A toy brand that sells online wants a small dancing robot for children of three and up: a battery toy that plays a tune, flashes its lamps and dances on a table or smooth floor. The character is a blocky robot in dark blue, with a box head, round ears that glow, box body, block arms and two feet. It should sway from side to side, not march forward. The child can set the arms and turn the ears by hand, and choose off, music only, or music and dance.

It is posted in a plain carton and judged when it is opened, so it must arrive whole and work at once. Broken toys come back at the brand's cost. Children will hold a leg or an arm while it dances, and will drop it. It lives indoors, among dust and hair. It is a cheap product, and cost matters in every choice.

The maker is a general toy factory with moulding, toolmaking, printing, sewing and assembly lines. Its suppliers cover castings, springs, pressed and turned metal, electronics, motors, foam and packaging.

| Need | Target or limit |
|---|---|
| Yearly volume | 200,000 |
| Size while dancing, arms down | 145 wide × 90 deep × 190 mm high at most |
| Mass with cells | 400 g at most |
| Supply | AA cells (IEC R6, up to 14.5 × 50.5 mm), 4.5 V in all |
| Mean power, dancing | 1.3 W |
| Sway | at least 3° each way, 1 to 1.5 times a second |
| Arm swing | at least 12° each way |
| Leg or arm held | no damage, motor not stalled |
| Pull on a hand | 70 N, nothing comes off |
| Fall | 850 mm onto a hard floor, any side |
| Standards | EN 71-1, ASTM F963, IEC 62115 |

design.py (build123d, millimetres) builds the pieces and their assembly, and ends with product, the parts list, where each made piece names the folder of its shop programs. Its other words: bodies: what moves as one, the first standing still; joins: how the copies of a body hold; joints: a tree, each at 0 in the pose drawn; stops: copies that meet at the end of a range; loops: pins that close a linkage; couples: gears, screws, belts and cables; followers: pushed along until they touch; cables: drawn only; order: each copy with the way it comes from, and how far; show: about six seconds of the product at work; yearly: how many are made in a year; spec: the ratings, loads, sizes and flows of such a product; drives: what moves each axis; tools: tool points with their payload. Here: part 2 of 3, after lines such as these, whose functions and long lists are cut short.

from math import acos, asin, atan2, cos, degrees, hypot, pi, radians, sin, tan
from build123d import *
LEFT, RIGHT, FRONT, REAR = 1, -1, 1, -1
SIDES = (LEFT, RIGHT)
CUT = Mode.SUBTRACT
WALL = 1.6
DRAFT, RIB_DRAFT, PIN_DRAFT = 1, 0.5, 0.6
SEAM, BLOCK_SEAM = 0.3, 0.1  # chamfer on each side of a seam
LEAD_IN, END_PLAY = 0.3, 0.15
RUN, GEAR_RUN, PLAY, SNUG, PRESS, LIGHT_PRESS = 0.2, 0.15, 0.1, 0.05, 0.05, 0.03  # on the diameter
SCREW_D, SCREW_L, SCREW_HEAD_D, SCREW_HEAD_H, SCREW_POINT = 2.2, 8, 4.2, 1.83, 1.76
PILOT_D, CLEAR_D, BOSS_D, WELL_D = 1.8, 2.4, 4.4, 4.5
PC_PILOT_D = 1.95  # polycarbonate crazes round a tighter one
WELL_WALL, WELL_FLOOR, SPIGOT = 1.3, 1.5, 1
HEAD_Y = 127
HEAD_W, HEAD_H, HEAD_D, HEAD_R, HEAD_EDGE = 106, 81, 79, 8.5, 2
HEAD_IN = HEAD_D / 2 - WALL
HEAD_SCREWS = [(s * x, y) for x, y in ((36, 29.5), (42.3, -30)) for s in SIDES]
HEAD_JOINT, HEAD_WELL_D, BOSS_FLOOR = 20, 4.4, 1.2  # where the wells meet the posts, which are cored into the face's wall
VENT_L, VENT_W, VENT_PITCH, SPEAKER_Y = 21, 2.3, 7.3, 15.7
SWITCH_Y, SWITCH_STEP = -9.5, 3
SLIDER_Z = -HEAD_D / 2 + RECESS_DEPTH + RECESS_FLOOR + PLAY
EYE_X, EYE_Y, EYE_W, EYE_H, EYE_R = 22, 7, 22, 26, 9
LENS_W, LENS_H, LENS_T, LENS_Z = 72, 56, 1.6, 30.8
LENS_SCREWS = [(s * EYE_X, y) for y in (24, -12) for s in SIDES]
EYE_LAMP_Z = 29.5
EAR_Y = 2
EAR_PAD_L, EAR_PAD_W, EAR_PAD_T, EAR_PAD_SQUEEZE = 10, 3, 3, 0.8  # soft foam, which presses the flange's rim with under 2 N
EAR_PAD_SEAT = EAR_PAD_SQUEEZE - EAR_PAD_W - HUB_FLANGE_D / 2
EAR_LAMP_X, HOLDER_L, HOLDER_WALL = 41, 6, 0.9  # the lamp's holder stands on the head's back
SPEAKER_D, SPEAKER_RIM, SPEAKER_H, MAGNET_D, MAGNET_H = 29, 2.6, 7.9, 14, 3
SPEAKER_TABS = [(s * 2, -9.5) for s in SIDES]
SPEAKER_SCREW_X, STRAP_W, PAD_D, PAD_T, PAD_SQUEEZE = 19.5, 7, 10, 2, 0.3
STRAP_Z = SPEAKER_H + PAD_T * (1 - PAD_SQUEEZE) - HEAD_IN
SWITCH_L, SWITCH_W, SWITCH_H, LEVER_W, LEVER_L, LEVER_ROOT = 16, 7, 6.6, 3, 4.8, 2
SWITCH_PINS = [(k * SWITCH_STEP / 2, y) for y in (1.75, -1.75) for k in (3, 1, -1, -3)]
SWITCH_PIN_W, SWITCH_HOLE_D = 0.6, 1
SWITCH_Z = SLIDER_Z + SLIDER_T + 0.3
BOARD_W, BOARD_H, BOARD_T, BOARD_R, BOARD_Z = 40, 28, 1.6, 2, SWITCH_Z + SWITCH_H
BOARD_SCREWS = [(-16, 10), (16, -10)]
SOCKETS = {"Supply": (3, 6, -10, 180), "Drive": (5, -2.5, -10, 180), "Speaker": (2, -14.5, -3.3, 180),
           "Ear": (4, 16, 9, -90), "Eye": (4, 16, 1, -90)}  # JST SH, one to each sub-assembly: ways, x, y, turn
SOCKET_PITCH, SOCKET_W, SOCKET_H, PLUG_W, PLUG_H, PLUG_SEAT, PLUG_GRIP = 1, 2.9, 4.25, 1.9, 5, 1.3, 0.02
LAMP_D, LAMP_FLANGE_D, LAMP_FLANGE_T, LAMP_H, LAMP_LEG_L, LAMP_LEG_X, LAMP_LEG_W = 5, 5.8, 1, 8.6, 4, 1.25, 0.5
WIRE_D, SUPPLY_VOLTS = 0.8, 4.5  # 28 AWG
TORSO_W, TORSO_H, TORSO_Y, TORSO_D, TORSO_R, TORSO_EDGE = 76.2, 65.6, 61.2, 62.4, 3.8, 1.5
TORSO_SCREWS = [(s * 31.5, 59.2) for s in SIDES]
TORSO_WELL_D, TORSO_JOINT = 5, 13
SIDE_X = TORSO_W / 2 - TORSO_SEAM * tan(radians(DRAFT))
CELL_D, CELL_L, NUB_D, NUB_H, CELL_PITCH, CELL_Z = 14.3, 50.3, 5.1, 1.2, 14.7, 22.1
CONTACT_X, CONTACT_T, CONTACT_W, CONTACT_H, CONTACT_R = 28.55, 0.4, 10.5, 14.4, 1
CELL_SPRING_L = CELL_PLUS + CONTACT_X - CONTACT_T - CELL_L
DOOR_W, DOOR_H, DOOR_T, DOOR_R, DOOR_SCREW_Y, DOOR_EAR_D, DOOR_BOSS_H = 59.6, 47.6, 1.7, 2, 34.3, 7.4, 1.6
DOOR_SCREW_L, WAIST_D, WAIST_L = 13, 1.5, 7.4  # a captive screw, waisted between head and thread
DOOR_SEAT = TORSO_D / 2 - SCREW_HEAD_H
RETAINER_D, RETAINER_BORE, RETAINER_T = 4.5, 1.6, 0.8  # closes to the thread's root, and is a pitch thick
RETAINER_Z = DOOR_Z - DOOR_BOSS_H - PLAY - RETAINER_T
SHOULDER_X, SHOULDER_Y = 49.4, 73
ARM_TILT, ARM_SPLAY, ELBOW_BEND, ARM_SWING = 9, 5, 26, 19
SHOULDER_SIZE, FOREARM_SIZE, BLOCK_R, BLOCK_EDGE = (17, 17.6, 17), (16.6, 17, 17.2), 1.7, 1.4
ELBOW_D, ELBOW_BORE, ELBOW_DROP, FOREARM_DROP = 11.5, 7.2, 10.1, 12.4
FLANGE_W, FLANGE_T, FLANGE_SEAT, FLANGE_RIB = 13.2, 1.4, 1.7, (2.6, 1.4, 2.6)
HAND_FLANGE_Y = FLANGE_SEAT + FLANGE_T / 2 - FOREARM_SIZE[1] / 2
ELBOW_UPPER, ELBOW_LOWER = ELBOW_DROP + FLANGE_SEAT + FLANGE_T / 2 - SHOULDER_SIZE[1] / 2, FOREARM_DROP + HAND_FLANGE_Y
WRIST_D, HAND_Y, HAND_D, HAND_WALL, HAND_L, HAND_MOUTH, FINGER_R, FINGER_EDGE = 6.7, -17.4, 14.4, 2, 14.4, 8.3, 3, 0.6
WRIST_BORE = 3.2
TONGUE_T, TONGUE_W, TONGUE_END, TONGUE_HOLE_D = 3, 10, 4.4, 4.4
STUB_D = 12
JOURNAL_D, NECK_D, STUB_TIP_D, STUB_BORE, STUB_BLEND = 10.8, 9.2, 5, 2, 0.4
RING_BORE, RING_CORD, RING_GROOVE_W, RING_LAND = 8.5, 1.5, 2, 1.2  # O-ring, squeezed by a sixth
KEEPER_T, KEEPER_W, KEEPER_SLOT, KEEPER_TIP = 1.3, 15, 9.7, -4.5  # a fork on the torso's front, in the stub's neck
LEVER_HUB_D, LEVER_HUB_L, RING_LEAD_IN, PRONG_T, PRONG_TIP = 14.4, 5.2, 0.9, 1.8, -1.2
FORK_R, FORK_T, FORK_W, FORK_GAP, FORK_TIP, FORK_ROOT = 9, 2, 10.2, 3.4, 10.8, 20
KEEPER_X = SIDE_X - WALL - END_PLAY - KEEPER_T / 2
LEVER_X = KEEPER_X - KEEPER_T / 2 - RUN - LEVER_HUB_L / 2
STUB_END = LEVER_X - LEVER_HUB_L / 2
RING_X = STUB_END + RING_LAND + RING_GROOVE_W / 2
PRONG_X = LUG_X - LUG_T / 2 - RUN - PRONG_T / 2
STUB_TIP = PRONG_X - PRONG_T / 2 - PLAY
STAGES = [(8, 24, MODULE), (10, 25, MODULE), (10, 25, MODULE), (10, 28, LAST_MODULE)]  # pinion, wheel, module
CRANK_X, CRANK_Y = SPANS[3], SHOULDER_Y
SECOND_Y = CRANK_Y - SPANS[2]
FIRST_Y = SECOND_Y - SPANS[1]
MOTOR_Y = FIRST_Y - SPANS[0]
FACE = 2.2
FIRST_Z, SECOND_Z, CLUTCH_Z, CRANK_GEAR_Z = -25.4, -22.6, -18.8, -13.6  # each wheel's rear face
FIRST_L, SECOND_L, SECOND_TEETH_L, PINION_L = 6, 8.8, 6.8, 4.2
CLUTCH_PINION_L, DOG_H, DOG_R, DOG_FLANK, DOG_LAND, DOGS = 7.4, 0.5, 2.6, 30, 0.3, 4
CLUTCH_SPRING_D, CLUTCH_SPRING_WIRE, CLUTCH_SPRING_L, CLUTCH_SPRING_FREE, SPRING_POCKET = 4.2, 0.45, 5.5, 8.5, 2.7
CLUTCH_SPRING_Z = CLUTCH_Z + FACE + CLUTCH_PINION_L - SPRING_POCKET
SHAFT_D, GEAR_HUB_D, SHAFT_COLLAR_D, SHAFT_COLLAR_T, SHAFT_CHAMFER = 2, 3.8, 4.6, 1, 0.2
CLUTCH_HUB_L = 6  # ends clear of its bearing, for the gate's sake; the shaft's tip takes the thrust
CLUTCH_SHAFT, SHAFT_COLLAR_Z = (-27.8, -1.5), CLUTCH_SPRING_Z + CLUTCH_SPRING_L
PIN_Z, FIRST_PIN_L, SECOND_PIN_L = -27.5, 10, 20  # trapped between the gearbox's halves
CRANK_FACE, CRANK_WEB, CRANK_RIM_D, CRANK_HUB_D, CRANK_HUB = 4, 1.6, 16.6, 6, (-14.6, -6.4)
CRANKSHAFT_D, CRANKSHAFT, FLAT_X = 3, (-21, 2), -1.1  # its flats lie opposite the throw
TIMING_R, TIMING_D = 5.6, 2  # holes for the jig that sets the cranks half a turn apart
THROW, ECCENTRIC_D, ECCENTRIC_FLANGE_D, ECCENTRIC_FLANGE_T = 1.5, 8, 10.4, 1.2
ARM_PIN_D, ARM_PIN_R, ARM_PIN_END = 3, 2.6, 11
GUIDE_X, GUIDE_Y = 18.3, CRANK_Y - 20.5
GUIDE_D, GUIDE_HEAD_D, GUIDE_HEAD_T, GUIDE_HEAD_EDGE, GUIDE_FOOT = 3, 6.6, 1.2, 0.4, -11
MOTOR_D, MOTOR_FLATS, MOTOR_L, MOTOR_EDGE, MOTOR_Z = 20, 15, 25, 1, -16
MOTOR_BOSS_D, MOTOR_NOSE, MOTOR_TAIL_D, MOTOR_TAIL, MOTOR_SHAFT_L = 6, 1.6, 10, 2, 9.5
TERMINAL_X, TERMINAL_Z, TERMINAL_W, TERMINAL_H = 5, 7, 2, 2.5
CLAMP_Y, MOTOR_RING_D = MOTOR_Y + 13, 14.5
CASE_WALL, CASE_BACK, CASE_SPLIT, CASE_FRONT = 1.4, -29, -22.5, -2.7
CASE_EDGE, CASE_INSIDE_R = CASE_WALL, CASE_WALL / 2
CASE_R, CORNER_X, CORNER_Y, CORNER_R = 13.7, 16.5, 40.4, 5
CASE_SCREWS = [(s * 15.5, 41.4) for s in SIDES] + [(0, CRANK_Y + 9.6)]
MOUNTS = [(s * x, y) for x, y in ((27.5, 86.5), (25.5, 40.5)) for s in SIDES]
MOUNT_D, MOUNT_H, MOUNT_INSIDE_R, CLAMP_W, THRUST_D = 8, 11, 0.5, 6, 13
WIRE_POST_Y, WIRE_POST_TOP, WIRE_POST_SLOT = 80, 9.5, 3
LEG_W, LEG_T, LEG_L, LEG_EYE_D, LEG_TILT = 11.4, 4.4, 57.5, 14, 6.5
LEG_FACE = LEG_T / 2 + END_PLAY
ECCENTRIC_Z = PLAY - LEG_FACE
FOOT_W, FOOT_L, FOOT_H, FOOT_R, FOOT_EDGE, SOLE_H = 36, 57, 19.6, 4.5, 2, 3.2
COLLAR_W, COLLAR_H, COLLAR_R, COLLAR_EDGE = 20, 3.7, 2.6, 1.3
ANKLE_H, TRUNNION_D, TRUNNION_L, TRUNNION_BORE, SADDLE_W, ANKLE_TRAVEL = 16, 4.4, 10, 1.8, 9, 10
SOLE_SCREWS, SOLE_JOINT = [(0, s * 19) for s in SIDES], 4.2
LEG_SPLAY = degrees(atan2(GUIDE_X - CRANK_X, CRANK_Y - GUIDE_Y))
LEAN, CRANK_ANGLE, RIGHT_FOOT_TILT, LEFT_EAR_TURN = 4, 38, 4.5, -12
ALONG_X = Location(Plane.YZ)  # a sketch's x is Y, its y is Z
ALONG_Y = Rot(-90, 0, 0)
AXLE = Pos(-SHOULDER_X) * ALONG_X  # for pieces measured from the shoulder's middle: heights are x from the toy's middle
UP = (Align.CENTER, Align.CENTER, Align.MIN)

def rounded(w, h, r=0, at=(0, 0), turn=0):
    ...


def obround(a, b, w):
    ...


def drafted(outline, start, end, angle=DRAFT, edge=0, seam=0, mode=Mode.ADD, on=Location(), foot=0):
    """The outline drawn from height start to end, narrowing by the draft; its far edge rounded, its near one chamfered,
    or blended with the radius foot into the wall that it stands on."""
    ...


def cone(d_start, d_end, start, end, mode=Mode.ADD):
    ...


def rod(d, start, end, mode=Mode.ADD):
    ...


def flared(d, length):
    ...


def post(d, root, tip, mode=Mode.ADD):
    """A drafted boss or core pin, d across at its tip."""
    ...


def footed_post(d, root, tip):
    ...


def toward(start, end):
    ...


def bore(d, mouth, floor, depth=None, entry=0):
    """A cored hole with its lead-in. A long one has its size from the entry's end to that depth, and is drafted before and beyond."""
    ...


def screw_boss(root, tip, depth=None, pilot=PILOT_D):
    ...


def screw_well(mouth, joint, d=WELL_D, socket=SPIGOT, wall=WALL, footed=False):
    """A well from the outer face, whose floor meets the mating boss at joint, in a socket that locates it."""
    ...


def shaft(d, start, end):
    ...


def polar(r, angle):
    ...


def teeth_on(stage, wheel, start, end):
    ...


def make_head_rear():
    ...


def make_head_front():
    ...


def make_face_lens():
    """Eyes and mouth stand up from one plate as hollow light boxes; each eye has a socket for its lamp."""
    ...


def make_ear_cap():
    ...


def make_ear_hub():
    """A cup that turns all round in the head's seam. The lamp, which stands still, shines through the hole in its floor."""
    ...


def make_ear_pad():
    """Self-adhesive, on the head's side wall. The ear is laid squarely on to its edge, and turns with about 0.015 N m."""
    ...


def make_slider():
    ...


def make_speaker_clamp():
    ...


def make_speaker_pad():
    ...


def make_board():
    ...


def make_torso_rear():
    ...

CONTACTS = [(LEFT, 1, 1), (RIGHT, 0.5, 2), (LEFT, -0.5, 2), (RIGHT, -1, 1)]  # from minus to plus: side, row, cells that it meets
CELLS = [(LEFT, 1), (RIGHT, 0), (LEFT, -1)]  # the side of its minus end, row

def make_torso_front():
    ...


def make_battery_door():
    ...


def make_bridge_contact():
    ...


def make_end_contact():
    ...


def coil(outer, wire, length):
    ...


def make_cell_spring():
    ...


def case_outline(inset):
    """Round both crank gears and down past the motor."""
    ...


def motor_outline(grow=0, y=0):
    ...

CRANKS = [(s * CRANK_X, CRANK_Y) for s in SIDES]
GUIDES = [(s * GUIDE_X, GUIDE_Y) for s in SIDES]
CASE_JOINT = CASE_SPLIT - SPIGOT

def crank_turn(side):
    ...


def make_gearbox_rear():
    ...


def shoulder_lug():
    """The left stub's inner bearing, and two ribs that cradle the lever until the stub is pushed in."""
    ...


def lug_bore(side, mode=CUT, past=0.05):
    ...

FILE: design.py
def make_gearbox_front():
    ceiling, cup_back = CASE_FRONT - CASE_WALL, MOTOR_Z - MOTOR_NOSE
    with BuildPart() as case:
        for x, y in MOUNTS:  # each screw stands in a walled foot
            inner = (toward(0, x) * CRANK_X, CRANK_Y if y > CRANK_Y else y)
            drafted(obround(inner, (x, y), MOUNT_D), CASE_SPLIT, CASE_SPLIT + MOUNT_H, RIB_DRAFT)
            drafted(obround(inner, (x, y), MOUNT_D - 2 * WELL_WALL), CASE_SPLIT + MOUNT_H, CASE_SPLIT + WALL, RIB_DRAFT, MOUNT_INSIDE_R, mode=CUT)
        drafted(case_outline(0), CASE_SPLIT, CASE_FRONT, edge=CASE_EDGE)
        for s in SIDES:
            add(Pos(0, SHOULDER_Y) * Rot(Z=90 * (1 - s)) * shoulder_lug())
            lug_bore(s)
        drafted(case_outline(CASE_WALL), CASE_SPLIT, ceiling, edge=CASE_INSIDE_R, mode=CUT)
        with Locations(*MOUNTS):
            rod(CLEAR_D, CASE_SPLIT, CASE_SPLIT + WALL, CUT)
        x, y = CASE_SCREWS[-1]  # a web joins the top boss to the wall
        reach = CRANK_Y + CASE_R - CASE_WALL / 2 - y
        drafted(rounded(BOSS_D + 0.5, reach, at=(x, y + reach / 2)), ceiling, CASE_SPLIT + PLAY, PIN_DRAFT)
        with Locations(*CASE_SCREWS):
            screw_boss(ceiling, CASE_JOINT, 17.5)
        # motor cup, whose wall carries the first gear's pin
        drafted(motor_outline(0.2 + CASE_WALL, MOTOR_Y), ceiling, cup_back, RIB_DRAFT, foot=CASE_INSIDE_R)
        with Locations((0, FIRST_Y)):
            post(BOSS_D, ceiling, FIRST_Z + FIRST_L + END_PLAY)
            bore(SHAFT_D + SNUG, FIRST_Z + FIRST_L + END_PLAY, PIN_Z + FIRST_PIN_L + 2 * END_PLAY)
        drafted(motor_outline(0.2, MOTOR_Y), CASE_FRONT, MOTOR_Z, RIB_DRAFT, edge=CASE_INSIDE_R, mode=CUT)
        with Locations((0, MOTOR_Y)):
            bore(MOTOR_BOSS_D + RUN, MOTOR_Z, cup_back)
        with Locations((0, CLAMP_Y)):
            screw_boss(CASE_FRONT, MOTOR_Z + MOTOR_L)
        # bearings
        with Locations((0, SECOND_Y)):
            footed_post(BOSS_D, ceiling, SECOND_Z + SECOND_L + END_PLAY)
            bore(SHAFT_D + SNUG, SECOND_Z + SECOND_L + END_PLAY, PIN_Z + SECOND_PIN_L + 2 * END_PLAY, entry=3.5)
            post(SHAFT_D, CASE_FRONT, PIN_Z + SECOND_PIN_L + CASE_WALL, CUT)  # cores the boss's root
        with Locations((0, CRANK_Y)):
            thrust = SHAFT_COLLAR_Z + SHAFT_COLLAR_T + END_PLAY
            post(BOSS_D, ceiling, thrust)
            post(BOSS_D, CASE_FRONT, CLUTCH_SHAFT[1] + 1.5)
            bore(SHAFT_D + GEAR_RUN, thrust, CLUTCH_SHAFT[1] + 0.3)
        with Locations(*CRANKS):
            footed_post(CRANK_HUB_D, ceiling, CRANK_HUB[1] + END_PLAY)
            rod(THRUST_D, CASE_FRONT, -LEG_FACE)
            bore(CRANKSHAFT_D + RUN, CRANK_HUB[1] + END_PLAY, -LEG_FACE)
        with Locations(*GUIDES):
            footed_post(2 * GUIDE_D, ceiling, GUIDE_FOOT - 1.2)
            rod(GUIDE_HEAD_D + 1, CASE_FRONT, -LEG_FACE)
            bore(GUIDE_D - LIGHT_PRESS, -LEG_FACE, GUIDE_FOOT, entry=5)
        # a slotted post keeps the motor's leads off the cranks
        drafted(rounded(2 * WIRE_D + 2 * WELL_WALL, 2, at=(0, WIRE_POST_Y)), CASE_FRONT, WIRE_POST_TOP, RIB_DRAFT)
        drafted(rounded(2 * WIRE_D, 3, at=(0, WIRE_POST_Y)), WIRE_POST_TOP, WIRE_POST_TOP - WIRE_POST_SLOT, 0, mode=CUT)
    return case.part


def make_motor_clamp():
    with BuildPart() as clamp:
        drafted(obround((0, 0), (0, CLAMP_Y - MOTOR_Y), CLAMP_W), 0, WALL, 0)
        rod(MOTOR_RING_D, 0, WALL)
        bore(MOTOR_TAIL_D + RUN, 0, WALL)
        with Locations((0, CLAMP_Y - MOTOR_Y)):
            rod(CLEAR_D, 0, WALL, CUT)
    return clamp.part


def make_motor_pinion():
    with BuildPart() as pinion:
        teeth_on(0, False, 0, PINION_L)
        rod(SHAFT_D - PRESS, 0, PINION_L, CUT)
    return pinion.part


def make_first_gear():
    with BuildPart() as stepped:
        teeth_on(0, True, 0, FACE)
        teeth_on(1, False, FACE, FIRST_L)
        bore(SHAFT_D + GEAR_RUN, 0, FIRST_L)
    return stepped.part


def make_second_gear():
    with BuildPart() as stepped:
        teeth_on(1, True, 0, FACE)
        teeth_on(2, False, FACE, SECOND_TEETH_L)
        post(GEAR_HUB_D, SECOND_TEETH_L, SECOND_L)
        bore(SHAFT_D + GEAR_RUN, 0, SECOND_L)
    return stepped.part


def clutch_dogs(z, grow=0, mode=Mode.ADD):
    """Greased ridges with shallow flanks, which ride out of their grooves when a leg is held."""
    height = DOG_H + grow
    foot = DOG_LAND / 2 + height / tan(radians(DOG_FLANK))
    for k in range(DOGS // 2):
        with BuildSketch(Plane((0, 0, z), x_dir=polar(1, 360 * k / DOGS + 90), z_dir=polar(1, 360 * k / DOGS))) as ridge:
            Polygon((-foot, 0), (foot, 0), (DOG_LAND / 2, height), (-DOG_LAND / 2, height), align=None)
        extrude(ridge.sketch, DOG_R + grow, both=True, mode=mode)


def make_clutch_wheel():
    with BuildPart() as wheel:
        teeth_on(2, True, 0, FACE)
        post(GEAR_HUB_D, 0, -CLUTCH_HUB_L)
        clutch_dogs(FACE)
        rod(SHAFT_D - PRESS, -CLUTCH_HUB_L, FACE + DOG_H, CUT)
    return wheel.part


def make_clutch_pinion():
    with BuildPart() as pinion:
        teeth_on(3, False, 0, CLUTCH_PINION_L)
        clutch_dogs(0, 0.03, CUT)
        post(CLUTCH_SPRING_D + 0.3, CLUTCH_PINION_L, CLUTCH_PINION_L - SPRING_POCKET, CUT)
        bore(SHAFT_D + GEAR_RUN, CLUTCH_PINION_L - SPRING_POCKET, 0)
    return pinion.part


def make_clutch_spring():
    with BuildPart() as spring:
        coil(CLUTCH_SPRING_D, CLUTCH_SPRING_WIRE, CLUTCH_SPRING_L)
    return spring.part


def make_clutch_shaft():
    """Its collar backs the spring."""
    with BuildPart() as spindle:
        shaft(SHAFT_D, *CLUTCH_SHAFT)  # knurled under the clutch wheel
        rod(SHAFT_COLLAR_D, SHAFT_COLLAR_Z, SHAFT_COLLAR_Z + SHAFT_COLLAR_T)
    return spindle.part


def d_section(tight=0):
    """The crankshaft across its flats."""
    with BuildSketch() as outline:
        Circle((CRANKSHAFT_D - tight) / 2)
        with Locations((FLAT_X + tight / 2, 0)):
            Rectangle(CRANKSHAFT_D, CRANKSHAFT_D, align=(Align.MAX, Align.CENTER), mode=CUT)
    return outline.sketch


def d_bore(mouth, floor):
    drafted(d_section(PRESS), mouth, floor, 0, mode=CUT)
    drafted(d_section(PRESS - 2 * LEAD_IN), mouth, mouth + toward(mouth, floor) * LEAD_IN, 44, mode=CUT)


def make_crank_gear():
    """Flat, timing hole and one tooth lie in line."""
    recess = (CRANK_FACE - CRANK_WEB) / 2
    rear, front = (z - CRANK_GEAR_Z for z in CRANK_HUB)
    with BuildPart() as wheel:
        teeth_on(3, True, 0, CRANK_FACE)
        cone(CRANK_RIM_D, CRANK_RIM_D - 0.4, 0, recess, CUT)
        cone(CRANK_RIM_D, CRANK_RIM_D - 0.4, CRANK_FACE, CRANK_FACE - recess, CUT)
        post(CRANK_HUB_D, recess, rear)
        post(CRANK_HUB_D, CRANK_FACE - recess, front)
        d_bore(front, rear)
        with Locations((-TIMING_R, 0)):
            rod(TIMING_D, 0, CRANK_FACE, CUT)
    return wheel.part


def make_crankshaft():
    """Two flats in line key the gear and the eccentric, which stop against the round journal between them."""
    rear, front = CRANKSHAFT
    with BuildPart() as spindle:
        shaft(CRANKSHAFT_D, CRANK_HUB[0], front)  # knurled under the eccentric
        for start, end in (CRANK_HUB, (ECCENTRIC_Z, front)):
            drafted(rounded(1, CRANKSHAFT_D, at=(FLAT_X - 0.5, 0)), start, end, 0, mode=CUT)
        shaft(SHAFT_D, rear, CRANK_HUB[0] + 1)
    return spindle.part


def make_eccentric():
    """Its throw lies along X. The arm's pin lags it, so that the arms pass each other as the toy leans."""
    rear, flange = ECCENTRIC_Z, LEG_FACE + ECCENTRIC_FLANGE_T
    with BuildPart() as eccentric:
        with Locations((THROW, 0)):
            post(ECCENTRIC_D - PLAY, LEG_FACE, rear + LEAD_IN)
            cone(ECCENTRIC_D - PLAY, ECCENTRIC_D - PLAY - 2 * LEAD_IN, rear + LEAD_IN, rear)
            rod(ECCENTRIC_FLANGE_D, LEG_FACE, flange)
        with Locations(polar(ARM_PIN_R, -CRANK_ANGLE)):
            post(ARM_PIN_D - PLAY, flange, ARM_PIN_END - LEAD_IN)
            cone(ARM_PIN_D - PLAY, ARM_PIN_D - PLAY - 2 * LEAD_IN, ARM_PIN_END - LEAD_IN, ARM_PIN_END)
        d_bore(rear, CRANKSHAFT[1] + PLAY)
        with Locations((THROW + 1.9, 0)):  # cores the thick side
            post(2, rear, CRANKSHAFT[1], CUT)
    return eccentric.part


def make_guide_pin():
    with BuildPart() as pin:
        shaft(GUIDE_D, GUIDE_FOOT, LEG_FACE + GUIDE_HEAD_T)  # knurled in its seat
        rod(GUIDE_HEAD_D, LEG_FACE, LEG_FACE + GUIDE_HEAD_T)
        fillet(pin.edges().group_by(Axis.Z)[-1], GUIDE_HEAD_EDGE)
    return pin.part


# Legs and feet

def make_leg():
    """Measured from its eye, which passes through the slot in the foot's collar. Two hollow trunnions are the ankle."""
    guide = hypot(GUIDE_X - CRANK_X, CRANK_Y - GUIDE_Y)
    stroke = THROW + 0.5
    with BuildPart() as leg:
        drafted(obround((0, 0), (0, -LEG_L), LEG_W), -LEG_T / 2, LEG_T / 2, RIB_DRAFT)
        cone(LEG_EYE_D, LEG_EYE_D - 2 * LEG_T * tan(radians(PIN_DRAFT)), -LEG_T / 2, LEG_T / 2)
        post(ECCENTRIC_D + PLAY, LEG_T / 2, -LEG_T / 2, CUT)
        drafted(obround((0, -guide + stroke), (0, -guide - stroke), GUIDE_D + 2 * PLAY), LEG_T / 2, -LEG_T / 2, RIB_DRAFT, mode=CUT)
        with Locations((0, -LEG_L)):
            shaft(TRUNNION_D, -TRUNNION_L / 2, TRUNNION_L / 2)
            for s in SIDES:
                post(TRUNNION_BORE, s * TRUNNION_L / 2, -LEG_T / 2, CUT)
    return leg.part


SADDLES = [(0, s * (LEG_FACE + PLAY + WALL / 2)) for s in SIDES]


def ankle_seat(mode=CUT):
    with Locations((0, 0, ANKLE_H)):
        Cylinder(TRUNNION_D / 2 + PLAY, TRUNNION_L + 1, rotation=(90, 0, 0), mode=mode)


def ankle_stops():
    """The slot's ends stop the leg, which leans inward (to -X) as it rises."""
    rise = FOOT_H + COLLAR_H - ANKLE_H
    most, least = radians(LEG_SPLAY + ANKLE_TRAVEL), radians(LEG_SPLAY - ANKLE_TRAVEL)
    return -LEG_W / 2 / cos(most) - rise * tan(most), LEG_W / 2 / cos(least) - (rise - WALL) * tan(least)


def ankle_slot():
    top, (inner, outer) = FOOT_H + COLLAR_H, ankle_stops()
    drafted(rounded(outer - inner, 2 * (LEG_FACE + PLAY), at=((outer + inner) / 2, 0)), top, top - WALL, 0, mode=CUT)


def foot_outline(inset):
    return rounded(FOOT_W - 2 * inset, FOOT_L - 2 * inset, FOOT_R - inset)


def make_foot_shell():
    """Z is up and X outward; it is alike at toe and heel, and serves both sides."""
    ceiling, top = FOOT_H - WALL, FOOT_H + COLLAR_H
    with BuildPart() as foot:
        drafted(foot_outline(0), SOLE_H, FOOT_H, edge=FOOT_EDGE, seam=SEAM)
        drafted(rounded(COLLAR_W, COLLAR_W, COLLAR_R), FOOT_H, top, edge=COLLAR_EDGE)
        fillet(foot.faces().filter_by(Plane.XY).sort_by(Axis.Z)[-2].inner_wires()[0].edges(), 0.8)
        drafted(foot_outline(WALL), SOLE_H, ceiling, edge=0.5, mode=CUT)
        drafted(rounded(COLLAR_W - 2 * WALL + 0.3, COLLAR_W - 2 * WALL + 0.3, 1), ceiling, top - WALL, mode=CUT)
        ankle_slot()
        for at in SADDLES:
            drafted(rounded(SADDLE_W, WALL - 0.1, at=(at[0], at[1] + toward(0, at[1]) * 0.05)), top - WALL, ANKLE_H, RIB_DRAFT)
        ankle_seat()
        with Locations(*SOLE_SCREWS):
            screw_boss(ceiling, SOLE_JOINT)
    return foot.part


def make_sole():
    with BuildPart() as sole:
        drafted(foot_outline(0), SOLE_H, 0, edge=FOOT_EDGE, seam=SEAM)
        # lip, wells, and ribbed saddles for the leg's trunnions
        drafted(foot_outline(WALL + PLAY), SOLE_H, SOLE_H + 1.5)
        drafted(foot_outline(WALL + 1.2), SOLE_H + 1.5, WALL, mode=CUT)
        for x, y in SADDLES:
            drafted(rounded(SADDLE_W, WALL, at=(x, y)), WALL, ANKLE_H - PLAY / 2, RIB_DRAFT)
            drafted(rounded(WALL, 4, at=(x, y + toward(0, y) * 2)), WALL, ANKLE_H - PLAY / 2, RIB_DRAFT)
        ankle_seat()
        with Locations(*SOLE_SCREWS):
            screw_well(0, SOLE_JOINT)
    return sole.part


# Arms

def block_half(size, way, flanges):
    """Half a hollow block, with ribs that keep a flange against its top (1) or bottom (-1) wall."""
    w, h, d = size
    rib_l, rib_t, rib_h = FLANGE_RIB
    drafted(rounded(w, h, BLOCK_R), 0, way * d / 2, edge=BLOCK_EDGE, seam=BLOCK_SEAM)
    drafted(rounded(w - 2 * WALL, h - 2 * WALL, 0.4), 0, way * (d / 2 - WALL), mode=CUT)
    for end in flanges:
        for s in SIDES:
            at = (s * (w / 2 - WALL - rib_l / 2 + 0.3), end * (h / 2 - FLANGE_SEAT - FLANGE_T - PLAY / 2 - rib_t / 2))
            drafted(rounded(rib_l, rib_t, at=at), way * (d / 2 - WALL), way * (d / 2 - WALL - rib_h), RIB_DRAFT)


def wall_hole(d, size, direction, mode=CUT, reach=3):
    """A round opening on the seam, through the block's wall that lies in that direction (degrees from X)."""
    half = size[0 if abs(cos(radians(direction))) > 0.5 else 1] / 2
    with Locations(Rot(Z=direction) * Rot(Y=90)):
        rod(d + 2 * PLAY, half - WALL - 0.6, half + reach, mode)


def shoulder_holes(side):
    return [(STUB_D, 90 + side * (90 - ARM_SPLAY)), (ELBOW_D, -90)]


FOREARM_HOLES = [(ELBOW_D, 90), (WRIST_D, -90)]


def shoulder_half(side, way):
    back = SHOULDER_SIZE[2] / 2
    with BuildPart() as half:
        block_half(SHOULDER_SIZE, way, [-1])
        for d, direction in shoulder_holes(side):
            wall_hole(d, SHOULDER_SIZE, direction)
        if way == REAR:
            screw_well(-back, -TONGUE_T / 2, socket=0)
        else:  # its boss passes through the stub's tongue and clamps it
            post(TONGUE_HOLE_D + 1.4, back - WALL, TONGUE_T / 2)
            post(TONGUE_HOLE_D - RUN, TONGUE_T / 2, PLAY - TONGUE_T / 2)
            bore(PILOT_D, PLAY - TONGUE_T / 2, back - WALL)
    return half.part


def make_left_shoulder_rear():
    return shoulder_half(LEFT, REAR)


def make_left_shoulder_front():
    return shoulder_half(LEFT, FRONT)


def make_right_shoulder_rear():
    return shoulder_half(RIGHT, REAR)


def make_right_shoulder_front():
    return shoulder_half(RIGHT, FRONT)


FOREARM_JOINT = -SPIGOT


def forearm_half(way):
    back = FOREARM_SIZE[2] / 2
    with BuildPart() as half:
        block_half(FOREARM_SIZE, way, [-1, 1])
        for d, direction in FOREARM_HOLES:
            wall_hole(d, FOREARM_SIZE, direction)
        if way == REAR:
            screw_well(-back, FOREARM_JOINT)
        else:
            screw_boss(back - WALL, FOREARM_JOINT, pilot=PC_PILOT_D)
    return half.part


def make_forearm_rear():
    return forearm_half(REAR)


def make_forearm_front():
    return forearm_half(FRONT)


def elbow_core(mode=CUT, past=0):
    """The slide's pin that hollows the elbow from the forearm's end."""
    mouth = -ELBOW_LOWER - FLANGE_T / 2 - 0.1
    with BuildPart() as pin:
        with Locations(ALONG_Y):
            cone(flared(ELBOW_BORE, ELBOW_D + past), ELBOW_BORE, mouth - past, mouth + ELBOW_D)
        split(bisect_by=Plane((0, 0, 0), z_dir=(0, *polar(1, ELBOW_BEND))).offset(FLANGE_T), keep=Keep.BOTTOM)
    add(pin.part, mode=mode)

def make_elbow():
    """A mitred tube, measured from its bend along the forearm, with a square flange inside each block."""
    with BuildPart() as elbow:
        with BuildLine() as path:
            Polyline((0, -ELBOW_LOWER, 0), (0, 0, 0), (0, *polar(ELBOW_UPPER, ELBOW_BEND)))
        with BuildSketch(Plane.ZX.offset(-ELBOW_LOWER)):
            Circle(ELBOW_D / 2)
        sweep(path=path.line, transition=Transition.RIGHT)
        for turn, y in ((0, -ELBOW_LOWER), (ELBOW_BEND, ELBOW_UPPER)):
            for s in SIDES:
                drafted(rounded(FLANGE_T, FLANGE_W, at=(y, 0)), 0, s * (FLANGE_W / 2 - 0.2), RIB_DRAFT, on=Rot(X=turn) * ALONG_X)
        elbow_core()
    return elbow.part


def wrist_core(mode=CUT, past=0):
    """The slide's pin that hollows the wrist along its axis, where it is least stressed."""
    with Locations(ALONG_Y):
        post(WRIST_BORE, HAND_FLANGE_Y + FLANGE_T / 2 + 0.1 + past, HAND_Y + HAND_D / 2, mode)


def make_hand():
    """A C-shaped clip on a short wrist, measured from the forearm's middle."""
    mean = (HAND_D - HAND_WALL) / 2
    gape = degrees(asin((HAND_MOUTH + HAND_WALL) / 2 / mean))
    tips = HAND_Y - mean * cos(radians(gape)) - HAND_WALL / 2
    with BuildPart() as hand:
        with BuildSketch(mode=Mode.PRIVATE) as clip:
            with BuildLine(mode=Mode.PRIVATE):
                spine = CenterArc((0, HAND_Y), mean, gape - 90, 360 - 2 * gape)
            SlotArc(spine, HAND_WALL)
        drafted(clip.sketch, 0, HAND_L / 2 + 1, RIB_DRAFT)
        drafted(rounded(2 * HAND_D, HAND_L, FINGER_R, (tips + HAND_D - 0.05, 0)), -HAND_D, HAND_D, 0, mode=Mode.INTERSECT, on=ALONG_X)
        rim = [e for face in hand.faces() if face.normal_at().Z > 0.3 for e in face.edges()]
        fillet([e for e in rim if rim.count(e) == 1], FINGER_EDGE)
        mirror(about=Plane.XY)
        with Locations(ALONG_Y):
            rod(WRIST_D, HAND_Y + mean, HAND_FLANGE_Y)
        for s in SIDES:
            drafted(rounded(FLANGE_W - 0.2, FLANGE_T, at=(0, HAND_FLANGE_Y)), 0, s * FLANGE_W / 2, RIB_DRAFT)
        wrist_core()
    return hand.part


def stub_core(mode=CUT, past=0):
    """The slide's pin that hollows the stub from its tip."""
    with Locations(AXLE):
        post(STUB_BORE, STUB_TIP - past, SIDE_X - 1, mode)


def make_shoulder_stub():
    """X is outward, from the shoulder's middle: tip, journal with the O-ring's groove, neck for the keeper, barrel, and tongue for the block."""
    barrel_to = SHOULDER_X + WALL - SHOULDER_SIZE[0] / 2 - 0.2
    neck = [KEEPER_X + s * (KEEPER_T / 2 + PLAY) for s in (-1, 1)]
    groove = [RING_X + s * RING_GROOVE_W / 2 for s in (-1, 1)]
    steps = [(STUB_TIP, 0), (STUB_TIP, STUB_TIP_D - 2 * LEAD_IN), (STUB_TIP + LEAD_IN, STUB_TIP_D), (STUB_END - PLAY, STUB_TIP_D),
             (STUB_END, JOURNAL_D - 2 * LEAD_IN), (STUB_END + LEAD_IN, JOURNAL_D),
             (groove[0], JOURNAL_D), (groove[0], RING_BORE), (groove[1], RING_BORE), (groove[1], JOURNAL_D),
             (neck[0], JOURNAL_D), (neck[0], NECK_D), (neck[1], NECK_D), (neck[1], STUB_D),
             (barrel_to, STUB_D), (barrel_to + END_PLAY, 0)]  # x, diameter
    with BuildPart() as stub:
        with BuildSketch() as half:
            Polygon(*[(x - SHOULDER_X, d / 2) for x, d in reversed(steps)], align=None)
            roots = [v for v in half.vertices() if v.X > STUB_TIP + 1 - SHOULDER_X and round(2 * v.Y, 3) in (STUB_TIP_D, RING_BORE, NECK_D)]
            fillet(roots, STUB_BLEND)
        revolve(axis=Axis.X)
        stub_core()
        root = barrel_to - SHOULDER_X - 2
        drafted(rounded(TONGUE_END - root, TONGUE_W, 1.5, ((TONGUE_END + root) / 2, 0)), -TONGUE_T / 2, TONGUE_T / 2, 0)
        rod(TONGUE_HOLE_D, -TONGUE_T / 2, TONGUE_T / 2, CUT)
        drafted(rounded(1.8, 5.4, 0.8, ((SIDE_X + barrel_to) / 2 - SHOULDER_X - 0.3, 0)), STUB_D / 2, -3, mode=CUT)  # cores the barrel
    return stub.part


def lever_bore(mode=CUT, past=0.2):
    """Drafted from the outer end, where a 20 degree lead-in takes the O-ring."""
    mouth, d, taper = LEVER_X + LEVER_HUB_L / 2, JOURNAL_D + RUN, 2 * tan(radians(PIN_DRAFT))
    wide = d + 2 * RING_LEAD_IN * tan(radians(20)) + PLAY
    with Locations(AXLE):
        cone(d + (mouth - RING_X) * taper, d - (RING_X - STUB_END + 0.1) * taper, mouth, STUB_END - 0.1, mode)
        cone(wide, d, mouth, mouth - RING_LEAD_IN, mode)
        rod(wide, mouth, mouth + past, mode)


def make_shoulder_lever():
    """Its hub turns the stub through the O-ring, and slips when the arm is forced. Its fork takes the eccentric's pin.
    Two prongs bear on the stub's tip, 8 from the hub's outer edge, so that the pin's push can't cock the hub."""
    tip, root, middle, prong = (x - SHOULDER_X for x in (FORK_TIP, FORK_ROOT, LEVER_X, PRONG_X))
    top, r, slot = FORK_R + FORK_T / 2, LEVER_HUB_D / 2, STUB_TIP_D + RUN
    with BuildPart() as hub:
        with BuildSketch(Plane.YZ):
            Circle(r)
            Polygon((r, 0), (r + 0.15, top), (-r - 0.15, top), (-r, 0), align=None)
        extrude(amount=-SHOULDER_X)
        drafted(rounded(LEVER_HUB_L, 2 * LEVER_HUB_D, at=(middle, 0)), top, -r - 1, PIN_DRAFT, mode=Mode.INTERSECT)
    with BuildPart() as prongs:
        with BuildSketch(Plane.YZ):
            ends = [(slot / 2 + 1.4, PRONG_TIP), (FORK_W / 2 - 0.3, 1), (FORK_W / 2, top)]
            Polygon(*ends, *[(-y, z) for y, z in reversed(ends)], align=None)
            with Locations((0, -slot / 2)):
                SlotCenterToCenter(slot, slot, rotation=90, mode=CUT)
        extrude(amount=-SHOULDER_X)
        drafted(rounded(PRONG_T + 0.2, 2 * FORK_W, at=(prong, 0)), top, -r, PIN_DRAFT, mode=Mode.INTERSECT)
    with BuildPart() as lever:
        drafted(rounded(middle - tip, FORK_W, at=((middle + tip) / 2, 0)), top - FORK_T, top, 0)
        drafted(obround((tip - FORK_GAP, 0), (root - FORK_GAP / 2, 0), FORK_GAP), top - FORK_T, top, 0, mode=CUT)
        fillet([e for e in lever.edges().filter_by(Plane.XY) if abs(e.center().Y) < FORK_GAP / 2 + 0.01 and e.center().X < root + 0.01], FORK_T / 2 - 0.05)
        add([hub.part, prongs.part])
        drafted(rounded(LEVER_HUB_L - 2 * WALL, LEVER_HUB_D - 2 * WALL, 0.5, (middle, 0)), top, r, mode=CUT)
        lever_bore()
    return lever.part


# Bought parts

def make_screw(length=SCREW_L, waist=0):
    with BuildPart() as screw:
        cone(0.4, SCREW_D, -length, SCREW_POINT - length)
        rod(SCREW_D, SCREW_POINT - length, -waist)
        if waist:
            rod(WAIST_D, -waist, 0)
        rod(SCREW_HEAD_D, 0, SCREW_HEAD_H)
        fillet(screw.edges().sort_by(Axis.Z)[-1], 0.9)
        with Locations((0, 0, SCREW_HEAD_H)):
            for turn in (0, 90):
                Box(2.2, 0.5, 2, rotation=(0, 0, turn), mode=CUT)
    return screw.part


def make_retainer():
    with BuildPart() as washer:
        rod(RETAINER_D, 0, RETAINER_T)
        rod(RETAINER_BORE, 0, RETAINER_T, CUT)
    return washer.part


def make_o_ring():
    with BuildPart() as ring:
        Torus((RING_BORE + RING_CORD) / 2, RING_CORD / 2)
    return ring.part


def make_pin(d, length):
    with BuildPart() as pin:
        Cylinder(d / 2, length, align=UP)
        chamfer(pin.edges().filter_by(GeomType.CIRCLE), d / 10)
    return pin.part


def make_motor():
    with BuildPart() as motor:
        drafted(motor_outline(), MOTOR_L, 0, 0, edge=MOTOR_EDGE)
        rod(MOTOR_BOSS_D, -MOTOR_NOSE, 0)
        rod(MOTOR_TAIL_D, MOTOR_L, MOTOR_L + MOTOR_TAIL)
        rod(SHAFT_D + SNUG, -MOTOR_NOSE, MOTOR_L + MOTOR_TAIL, CUT)
        with Locations(*[(s * TERMINAL_X, MOTOR_FLATS / 2, TERMINAL_Z - MOTOR_Z) for s in SIDES]):
            Box(TERMINAL_W, 2 * TERMINAL_H, 0.4)
    return motor.part


def make_motor_rotor():
    with BuildPart() as rotor:
        shaft(SHAFT_D, -MOTOR_SHAFT_L, MOTOR_L + MOTOR_TAIL + 0.5)  # knurled under the pinion
    return rotor.part


def make_capacitor():
    with BuildPart() as capacitor:
        Box(3.8, 2.2, 3)
        fillet(capacitor.edges(), 0.9)
        Cylinder(0.25, 2 * TERMINAL_X - TERMINAL_W, rotation=(0, 90, 0))
    return capacitor.part


def make_cell():
    with BuildPart() as cell:
        rod(CELL_D, 0, CELL_L - NUB_H)
        chamfer(cell.edges().filter_by(GeomType.CIRCLE), 0.4)
        rod(NUB_D, CELL_L - NUB_H, CELL_L)
    return cell.part


def make_speaker():
    with BuildPart() as speaker:
        rod(SPEAKER_D, 0, SPEAKER_RIM)
        cone(SPEAKER_D - 3, MAGNET_D + 2, SPEAKER_RIM, SPEAKER_H - MAGNET_H)
        rod(MAGNET_D, SPEAKER_H - MAGNET_H, SPEAKER_H)
        cone(SPEAKER_D - 3, MAGNET_D - 2, 0, 2, CUT)
        with Locations(*SPEAKER_TABS):
            drafted(rounded(2, 2.5), SPEAKER_RIM, SPEAKER_H - MAGNET_H, 0)
    return speaker.part


def make_switch():
    with BuildPart() as switch:
        Box(SWITCH_L, SWITCH_W, SWITCH_H, align=UP)
        Box(LEVER_W + 2 * SWITCH_STEP, LEVER_W + PLAY, LEVER_ROOT, align=UP, mode=CUT)
        with Locations(*SWITCH_PINS):
            drafted(rounded(SWITCH_PIN_W, SWITCH_PIN_W), SWITCH_H, SWITCH_H + BOARD_T + 1, 0)
    return switch.part


def make_switch_lever():
    with BuildPart() as lever:
        drafted(rounded(LEVER_W, LEVER_W), -LEVER_L, LEVER_ROOT, 0)
    return lever.part


def plug_body(ways, grow, mode=Mode.ADD):
    """Its key lies off centre, so that it goes in one way only."""
    length = (ways + 0.8) * SOCKET_PITCH + 2 * grow
    drafted(rounded(length, PLUG_W + 2 * grow), PLUG_SEAT, PLUG_SEAT + PLUG_H, 0, mode=mode)
    drafted(rounded(length + 0.6, 0.6 + 2 * grow, at=(0, 0.4)), PLUG_SEAT, PLUG_SEAT + PLUG_H, 0, mode=mode)


def make_socket(name):
    ways = SOCKETS[name][0]
    with BuildPart() as socket:
        Box((ways + 2) * SOCKET_PITCH, SOCKET_W, SOCKET_H, align=UP)
        plug_body(ways, -PLUG_GRIP, CUT)
    return socket.part


def make_plug(name):
    with BuildPart() as plug:
        plug_body(SOCKETS[name][0], 0)
    return plug.part


def make_lamp():
    with BuildPart() as lamp:
        rod(LAMP_FLANGE_D, 0, LAMP_FLANGE_T)
        rod(LAMP_D, LAMP_FLANGE_T, LAMP_H)
        fillet(lamp.edges().sort_by(Axis.Z)[-1], LAMP_D / 2 - 0.1)
        for s in SIDES:
            drafted(rounded(LAMP_LEG_W, LAMP_LEG_W, at=(s * LAMP_LEG_X, 0)), -LAMP_LEG_L, 0, 0)
    return lamp.part


# Places

def leg_on_body(side, crank=0):
    """The eye sits on its eccentric, and the leg points through its guide pin."""
    x, y = side * CRANK_X, CRANK_Y
    dx, dy = polar(THROW, crank_turn(side) + crank)
    return Pos(x + dx, y + dy) * Rot(Z=degrees(atan2(side * GUIDE_X - x - dx, y + dy - GUIDE_Y)))


LEANING = Location(Plane(origin=(0, 0, 0), x_dir=(-1, 0, 0), z_dir=(0, 1, 0))) * Rot(Z=-LEAN)
STANCE = {s: (LEANING * leg_on_body(s) * Pos(0, -LEG_L)).position for s in SIDES}
BODY = Pos(-(STANCE[LEFT].X + STANCE[RIGHT].X) / 2, 0, ANKLE_H - STANCE[LEFT].Z) * LEANING
HEAD = BODY * Pos(0, HEAD_Y)
BOARD = HEAD * Pos(0, SWITCH_Y, BOARD_Z)
FLIP = Rot(X=180)
LEG = {s: BODY * leg_on_body(s) for s in SIDES}
ANKLE = {s: LEG[s] * Pos(0, -LEG_L) for s in SIDES}
FOOT = {s: Pos(ANKLE[s].position) * turn * Pos(Z=-ANKLE_H) for s, turn in ((LEFT, Rot(Z=180)), (RIGHT, Rot(Y=-RIGHT_FOOT_TILT)))}
CRANK = {s: BODY * Pos(s * CRANK_X, CRANK_Y) * Rot(Z=crank_turn(s)) for s in SIDES}
ARM = {s: BODY * Pos(s * SHOULDER_X, SHOULDER_Y) * Rot(X=-ARM_TILT) for s in SIDES}
STUB = {s: ARM[s] * Rot(Z=90 * (1 - s)) for s in SIDES}
LEVER = {s: ARM[s] * Rot(X=ARM_TILT) * Rot(Z=90 * (1 - s)) for s in SIDES}  # square to its pin at mid-stroke
SHOULDER = {s: ARM[s] * Rot(Z=s * ARM_SPLAY) for s in SIDES}
ELBOW = {s: SHOULDER[s] * Pos(0, -ELBOW_DROP) * Rot(X=-ELBOW_BEND) for s in SIDES}
FOREARM = {s: ELBOW[s] * Pos(0, -FOREARM_DROP) for s in SIDES}
EAR_TURN = {LEFT: LEFT_EAR_TURN, RIGHT: 0}
EAR = {s: HEAD * Pos(s * HEAD_W / 2, EAR_Y) * Rot(Y=s * 90) * Rot(Z=EAR_TURN[s]) for s in SIDES}
EAR_SIDE = {s: HEAD * Pos(0, EAR_Y) * Rot(Z=90 * (1 - s)) for s in SIDES}
EAR_PAD = Pos(HEAD_W / 2 - WALL) * Rot(Y=DRAFT) * Pos(Z=EAR_PAD_SEAT + EAR_PAD_W / 2 + SNUG) * Rot(Y=-90)
LAMPS = [EAR_SIDE[s] * Pos(EAR_LAMP_X - LAMP_FLANGE_T - SNUG) * ALONG_X for s in SIDES]
LAMPS += [HEAD * Pos(s * EYE_X, EYE_Y, EYE_LAMP_Z - LAMP_FLANGE_T) for s in SIDES]
SOCKET = {name: BOARD * Pos(x, y, BOARD_T) * Rot(Z=turn) for name, (ways, x, y, turn) in SOCKETS.items()}
MOTOR = BODY * Pos(0, MOTOR_Y, MOTOR_Z)


def in_bay(side, row):
    """On the bay's end wall, with Z pointing into the bay and Y toward the door."""
    return BODY * Location(Plane(origin=(side * CONTACT_X, TORSO_Y + row * CELL_PITCH, CELL_Z), x_dir=(0, -side, 0), z_dir=(-side, 0, 0)))


def meshed(stage, turn, direction):
    """The turn of a stage's pinion, whose wheel lies in that direction and has that turn."""
    pinion, wheel, _ = STAGES[stage]
    return direction - (turn - direction - 180 - 180 / wheel) * wheel / pinion


CLUTCH_TURN = meshed(3, crank_turn(LEFT), 0)  # both tooth counts are even, so the right gear meshes half a turn on
SECOND_TURN = meshed(2, CLUTCH_TURN, 90)
FIRST_TURN = meshed(1, SECOND_TURN, 90)
PINION_TURN = meshed(0, FIRST_TURN, 90)
CLUTCH = BODY * Pos(0, CRANK_Y) * Rot(Z=CLUTCH_TURN)

if __name__ == "__main__":
    screw, lamp, cell, o_ring = make_screw(), make_lamp(), make_cell(), make_o_ring()
    ear_cap, ear_hub, ear_pad = make_ear_cap(), make_ear_hub(), make_ear_pad()
    bridge_contact, end_contact, cell_spring = make_bridge_contact(), make_end_contact(), make_cell_spring()
    crank_gear, crankshaft, eccentric, guide_pin = make_crank_gear(), make_crankshaft(), make_eccentric(), make_guide_pin()
    leg, foot_shell, sole = make_leg(), make_foot_shell(), make_sole()
    stub, lever, elbow, hand = make_shoulder_stub(), make_shoulder_lever(), make_elbow(), make_hand()
    forearm_rear, forearm_front = make_forearm_rear(), make_forearm_front()
    assembly = Compound(children=[
        HEAD * make_head_rear(),  # Head rear-1
        HEAD * make_head_front(),  # Head front-1
        HEAD * make_face_lens(),  # Face lens-1
        *[EAR[s] * ear_cap for s in SIDES],  # Ear cap
        *[EAR[s] * ear_hub for s in SIDES],  # Ear hub
        *[EAR_SIDE[s] * EAR_PAD * ear_pad for s in SIDES],  # Ear pad
        *[place * lamp for place in LAMPS],  # LED
        HEAD * Pos(0, SPEAKER_Y, -HEAD_IN) * make_speaker(),  # Speaker-1
        HEAD * Pos(0, SPEAKER_Y, SPEAKER_H - HEAD_IN) * make_speaker_pad(),  # Speaker pad-1
        HEAD * Pos(0, SPEAKER_Y, STRAP_Z) * make_speaker_clamp(),  # Speaker clamp-1
        HEAD * Pos(SWITCH_STEP, SWITCH_Y, SLIDER_Z) * make_slider(),  # Slider-1
        HEAD * Pos(0, SWITCH_Y, SWITCH_Z) * make_switch(),  # Switch-1
        HEAD * Pos(SWITCH_STEP, SWITCH_Y, SWITCH_Z) * make_switch_lever(),  # Switch lever-1
        BOARD * make_board(),  # Board-1
        SOCKET["Supply"] * make_socket("Supply"),  # Supply socket-1
        SOCKET["Supply"] * make_plug("Supply"),  # Supply plug-1
        SOCKET["Drive"] * make_socket("Drive"),  # Drive socket-1
        SOCKET["Drive"] * make_plug("Drive"),  # Drive plug-1
        SOCKET["Speaker"] * make_socket("Speaker"),  # Speaker socket-1
        SOCKET["Speaker"] * make_plug("Speaker"),  # Speaker plug-1
        SOCKET["Ear"] * make_socket("Ear"),  # Ear socket-1
        SOCKET["Ear"] * make_plug("Ear"),  # Ear plug-1
        SOCKET["Eye"] * make_socket("Eye"),  # Eye socket-1
        SOCKET["Eye"] * make_plug("Eye"),  # Eye plug-1
        BODY * make_torso_rear(),  # Torso rear-1
        BODY * make_torso_front(),  # Torso front-1
        BODY * make_battery_door(),  # Battery door-1
        *[in_bay(side, row) * end_contact for side, row, cells in CONTACTS if cells == 1],  # End contact
        *[in_bay(side, row) * bridge_contact for side, row, cells in CONTACTS if cells == 2],  # Bridge contact
        *[in_bay(side, row) * Pos(Z=CONTACT_T) * cell_spring for side, row in CELLS],  # Cell spring
        *[in_bay(side, row) * Pos(Z=CONTACT_T + CELL_SPRING_L) * cell for side, row in CELLS],  # Cell
        BODY * make_gearbox_rear(),  # Gearbox rear-1
        BODY * make_gearbox_front(),  # Gearbox front-1
        MOTOR * make_motor(),  # Motor-1
        MOTOR * make_motor_rotor(),  # Motor rotor-1
        MOTOR * Pos(0, MOTOR_FLATS / 2 + 1.3, TERMINAL_Z - MOTOR_Z) * make_capacitor(),  # Capacitor-1
        MOTOR * Pos(Z=MOTOR_L) * make_motor_clamp(),  # Motor clamp-1
        MOTOR * Pos(Z=-MOTOR_SHAFT_L) * Rot(Z=PINION_TURN) * make_motor_pinion(),  # Motor pinion-1
        BODY * Pos(0, FIRST_Y, PIN_Z) * make_pin(SHAFT_D, FIRST_PIN_L),  # First pin-1
        BODY * Pos(0, SECOND_Y, PIN_Z) * make_pin(SHAFT_D, SECOND_PIN_L),  # Second pin-1
        BODY * Pos(0, FIRST_Y, FIRST_Z) * Rot(Z=FIRST_TURN) * make_first_gear(),  # First gear-1
        BODY * Pos(0, SECOND_Y, SECOND_Z) * Rot(Z=SECOND_TURN) * make_second_gear(),  # Second gear-1
        CLUTCH * make_clutch_shaft(),  # Clutch shaft-1
        CLUTCH * Pos(Z=CLUTCH_Z) * make_clutch_wheel(),  # Clutch wheel-1
        CLUTCH * Pos(Z=CLUTCH_Z + FACE) * make_clutch_pinion(),  # Clutch pinion-1
        CLUTCH * Pos(Z=CLUTCH_SPRING_Z) * make_clutch_spring(),  # Clutch spring-1
        *[CRANK[s] * Pos(Z=CRANK_GEAR_Z) * crank_gear for s in SIDES],  # Crank gear
        *[CRANK[s] * crankshaft for s in SIDES],  # Crankshaft
        *[CRANK[s] * eccentric for s in SIDES],  # Eccentric
        *[BODY * Pos(at) * guide_pin for at in GUIDES],  # Guide pin
        *[LEG[s] * leg for s in SIDES],  # Leg
        *[FOOT[s] * foot_shell for s in SIDES],  # Foot shell
        *[FOOT[s] * sole for s in SIDES],  # Sole
        *[STUB[s] * stub for s in SIDES],  # Shoulder stub
        *[LEVER[s] * lever for s in SIDES],  # Shoulder lever
        *[STUB[s] * AXLE * Pos(Z=RING_X) * o_ring for s in SIDES],  # Friction ring
        SHOULDER[LEFT] * make_left_shoulder_rear(),  # Left shoulder rear-1
        SHOULDER[LEFT] * make_left_shoulder_front(),  # Left shoulder front-1
        SHOULDER[RIGHT] * make_right_shoulder_rear(),  # Right shoulder rear-1
        SHOULDER[RIGHT] * make_right_shoulder_front(),  # Right shoulder front-1
        *[ELBOW[s] * elbow for s in SIDES],  # Elbow
        *[FOREARM[s] * forearm_rear for s in SIDES],  # Forearm rear
        *[FOREARM[s] * forearm_front for s in SIDES],  # Forearm front
        *[FOREARM[s] * hand for s in SIDES],  # Hand
        *[HEAD * Pos(*at, HEAD_JOINT - WELL_FLOOR) * FLIP * screw for at in HEAD_SCREWS],  # Head screw
        *[BODY * Pos(*at, TORSO_JOINT - WELL_FLOOR) * FLIP * screw for at in TORSO_SCREWS],  # Torso screw
        *[BODY * Pos(*at, CASE_JOINT - WELL_FLOOR) * FLIP * screw for at in CASE_SCREWS],  # Gearbox screw
        *[SHOULDER[s] * Pos(Z=-TONGUE_T / 2 - WELL_FLOOR) * FLIP * screw for s in SIDES],  # Shoulder screw
        *[FOREARM[s] * Pos(Z=FOREARM_JOINT - WELL_FLOOR) * FLIP * screw for s in SIDES],  # Forearm screw
        *[FOOT[s] * Pos(*at, SOLE_JOINT - WELL_FLOOR) * FLIP * screw for s in SIDES for at in SOLE_SCREWS],  # Sole screw
        *[BODY * Pos(*at, CASE_SPLIT + WALL) * screw for at in MOUNTS],  # Mounting screw
        *[BOARD * Pos(*at, BOARD_T) * screw for at in BOARD_SCREWS],  # Board screw
        *[HEAD * Pos(s * SPEAKER_SCREW_X, SPEAKER_Y, STRAP_Z + WALL) * screw for s in SIDES],  # Speaker screw
        MOTOR * Pos(0, CLAMP_Y - MOTOR_Y, MOTOR_L + WALL) * screw,  # Clamp screw-1
        *[HEAD * Pos(*at, LENS_Z - LENS_T) * FLIP * screw for at in LENS_SCREWS],  # Lens screw
        BODY * Pos(0, DOOR_SCREW_Y, DOOR_SEAT) * make_screw(DOOR_SCREW_L, WAIST_L),  # Door screw-1
        BODY * Pos(0, DOOR_SCREW_Y, RETAINER_Z) * make_retainer(),  # Retaining washer-1
    ])


# The product

def point(place, x=0, y=0, z=0):
    return [round(v, 4) for v in (place * Pos(x, y, z)).position]


def way(place, x=0, y=0, z=0):
    return [round(v, 6) for v in (place * Pos(x, y, z)).position - place.position]


def made(name, material, finish):
    return {name: {"folder": name.lower().replace(" ", "_"), "material": material, "finish": finish}}


def copies(name, count):
    return [f"{name}-{k + 1}" for k in range(count)]


BLUE, TINT, WHITE = "#0a38a6 plastic", "#2474c8 clear plastic", "#ece9df plastic"
ABS, ACETAL, NYLON, PC, FOAM = "ABS", "acetal (POM)", "PA6", "PC", "foam"
WIRE, STRIP, SPRING_WIRE = "cold-heading steel C10C", "steel DC01", "spring steel"
MADE = [
    (ABS, BLUE, ["Head rear", "Head front", "Ear hub", "Slider", "Speaker clamp", "Torso rear", "Torso front", "Battery door",
                 "Leg", "Foot shell", "Sole", "Left shoulder rear", "Left shoulder front",
                 "Right shoulder rear", "Right shoulder front", "Elbow", "Hand"]),
    (ABS, "#d9d4bf plastic", ["Gearbox rear", "Gearbox front", "Motor clamp"]),
    (PC, TINT, ["Ear cap", "Forearm rear", "Forearm front"]),
    (PC, "#e4eefa clear plastic", ["Face lens"]),
    (ACETAL, WHITE, ["First gear", "Clutch wheel", "Crank gear", "Eccentric"]),
    (ACETAL, BLUE, ["Shoulder stub"]),
    (NYLON, WHITE, ["Motor pinion", "Second gear", "Clutch pinion", "Shoulder lever"]),
    (WIRE, "nickel", ["Clutch shaft", "Crankshaft", "Guide pin"]),
    (STRIP, "nickel", ["End contact", "Bridge contact"]),
    (SPRING_WIRE, "nickel", ["Cell spring", "Clutch spring"]),
    (FOAM, "dark grey foam", ["Ear pad", "Speaker pad"]),
    ("FR4", "green", ["Board"]),
]
MOTOR_NAME, SWITCH_NAME = "130 brushed DC motor 4.5 V 0.5 W, 3700 rpm at 3.5 V, knurled shaft", "slide switch, two poles, three detented positions, 1 A"
pieces = {name: entry for material, finish, names in MADE for n in names for name, entry in made(n, material, finish).items()}
pieces |= {f"{n} screw": {"bought": f"TAPPING {SCREW_D}x{SCREW_L}"}
           for n in ("Head", "Torso", "Gearbox", "Shoulder", "Forearm", "Sole", "Mounting", "Board", "Speaker", "Clamp", "Lens")}
for name in ("End contact", "Bridge contact"):
    pieces[name]["set"] = True
for name, (ways, *_) in SOCKETS.items():
    pieces[f"{name} socket"] = {"bought": f"JST SH socket BM0{ways}B-SRSS-TB, 1 A", "material": NYLON, "finish": WHITE, "grams": 0.03 * ways}
    pieces[f"{name} plug"] = {"bought": f"JST SH plug SHR-0{ways}V-S with crimp contacts, 1 A", "material": NYLON, "finish": WHITE, "grams": 0.02 * ways}
pieces |= {
    "Motor": {"bought": MOTOR_NAME, "material": "steel", "finish": "zinc steel", "grams": 16},
    "Motor rotor": {"bought": MOTOR_NAME, "material": "steel", "finish": "steel", "grams": 1},
    "Capacitor": {"bought": "ceramic capacitor 100 nF 50 V", "finish": "#c98a2b plastic", "grams": 0.1},
    "Speaker": {"bought": "loudspeaker 29 mm 8 ohm 0.5 W", "finish": "black plastic", "grams": 6},
    "Switch": {"bought": SWITCH_NAME, "material": "steel", "finish": "zinc steel", "grams": 1.2},
    "Switch lever": {"bought": SWITCH_NAME, "finish": "black plastic", "grams": 0.1},
    "Door screw": {"bought": f"captive tapping screw ST{SCREW_D} x {DOOR_SCREW_L}, pan head, shank waisted to {WAIST_D}",
                   "material": "steel", "finish": "zinc steel", "grams": 0.35,
                   "threads": [{"male": True, "d": SCREW_D, "pitch": -0.8, "from": [0, 0, -WAIST_L], "to": [0, 0, -DOOR_SCREW_L]}]},
    "Retaining washer": {"bought": f"nylon retaining washer {RETAINER_D} x {RETAINER_BORE} x {RETAINER_T}", "material": NYLON, "finish": WHITE, "grams": 0.01,
                         "flexible": True},
    "Friction ring": {"bought": f"ORING {RING_BORE}x{RING_CORD}"},
    "LED": {"bought": "LED 5"},
    "Cell": {"bought": "CELL AA"},
    "First pin": {"bought": f"ISO2338 {SHAFT_D}x{FIRST_PIN_L}"},
    "Second pin": {"bought": f"ISO2338 {SHAFT_D}x{SECOND_PIN_L}"},
}

SIDE_NAME, COPY = {LEFT: "left", RIGHT: "right"}, {LEFT: 1, RIGHT: 2}
STANDING = ("left ankle", "left leg", "left crank")
FORWARD, BACKWARD = way(BODY, z=1), way(BODY, z=-1)


def of(side, *names):
    return [f"{name}-{COPY[side]}" for name in names]


def sole_screws(side):
    return [f"Sole screw-{2 * COPY[side] - k}" for k in (1, 0)]


def shoulder(side, half):
    return f"{SIDE_NAME[side].title()} shoulder {half}-1"


def hinge(name, on, place, moves=None, **more):
    """A hinge about the Z of place."""
    on, moves, sense = (moves or name, on, -1) if name in STANDING else (on, moves or name, 1)
    return {"name": name, "type": "hinge", "on": on, "moves": moves, "at": point(place), "axis": way(place, z=sense), **more}

bodies = {
    "left foot": [],
    "torso": [f"{name}-1" for name in (
        "Torso rear", "Torso front", "Battery door", "Door screw", "Retaining washer", "Gearbox rear", "Gearbox front", "Motor", "Capacitor",
        "Motor clamp", "Clamp screw", "First pin", "Second pin", "Head rear", "Head front", "Face lens", "Speaker", "Speaker pad", "Speaker clamp",
        "Switch", "Board")
    ] + [f"{name} {half}-1" for name in SOCKETS for half in ("socket", "plug")] + [copy for name, count in (
        ("LED", 4), ("Ear pad", 2), ("End contact", 2), ("Bridge contact", 2), ("Cell spring", 3), ("Cell", 3), ("Guide pin", 2),
        ("Head screw", 4), ("Torso screw", 2), ("Gearbox screw", 3), ("Mounting screw", 4), ("Board screw", 2), ("Speaker screw", 2),
        ("Lens screw", 4)) for copy in copies(name, count)],
    "rotor": ["Motor rotor-1", "Motor pinion-1"],
    "first gear": ["First gear-1"],
    "second gear": ["Second gear-1"],
    "clutch": ["Clutch shaft-1", "Clutch wheel-1", "Clutch pinion-1", "Clutch spring-1"],  # the pinion slips in overload
    "switch": ["Slider-1", "Switch lever-1"],
}
joints = [
    hinge("rotor", "torso", MOTOR),
    hinge("first gear", "torso", BODY * Pos(0, FIRST_Y, FIRST_Z)),
    hinge("second gear", "torso", BODY * Pos(0, SECOND_Y, SECOND_Z)),
    hinge("clutch", "torso", CLUTCH * Pos(Z=CLUTCH_Z)),
    {"name": "switch", "type": "slide", "on": "torso", "moves": "switch", "at": point(HEAD, SWITCH_STEP, SWITCH_Y, SWITCH_Z),
     "axis": way(HEAD, x=-1), "range": [0, 2 * SWITCH_STEP], "holds_by": ["Switch-1", "Switch lever-1"]},  # II, I, O
]
stops = [{"joint": "switch", "at": at, "between": ["Switch lever-1", "Switch-1"]} for at in (0, 2 * SWITCH_STEP)]
loops, followers = [], []
joins = [
    ["Motor pinion-1", "Motor rotor-1", "press"], ["Capacitor-1", "Motor-1", "solder"], ["Clutch wheel-1", "Clutch shaft-1", "press"],
    ["Speaker pad-1", "Speaker-1", "glue"],
    *[[copy, "Torso front-1", "stake"] for copy in copies("End contact", 2) + copies("Bridge contact", 2)],  # their tags are bent over
    ["Switch-1", "Board-1", "solder"], ["LED-3", "Face lens-1", "glue"], ["LED-4", "Face lens-1", "glue"],
    ["Cell spring-1", "End contact-1", "solder"], ["Cell spring-2", "Bridge contact-1", "solder"], ["Cell spring-3", "Bridge contact-2", "solder"],
]
for name in SOCKETS:
    joins += [[f"{name} socket-1", "Board-1", "solder"], [f"{name} plug-1", f"{name} socket-1", "press"]]  # plugs pull out by hand
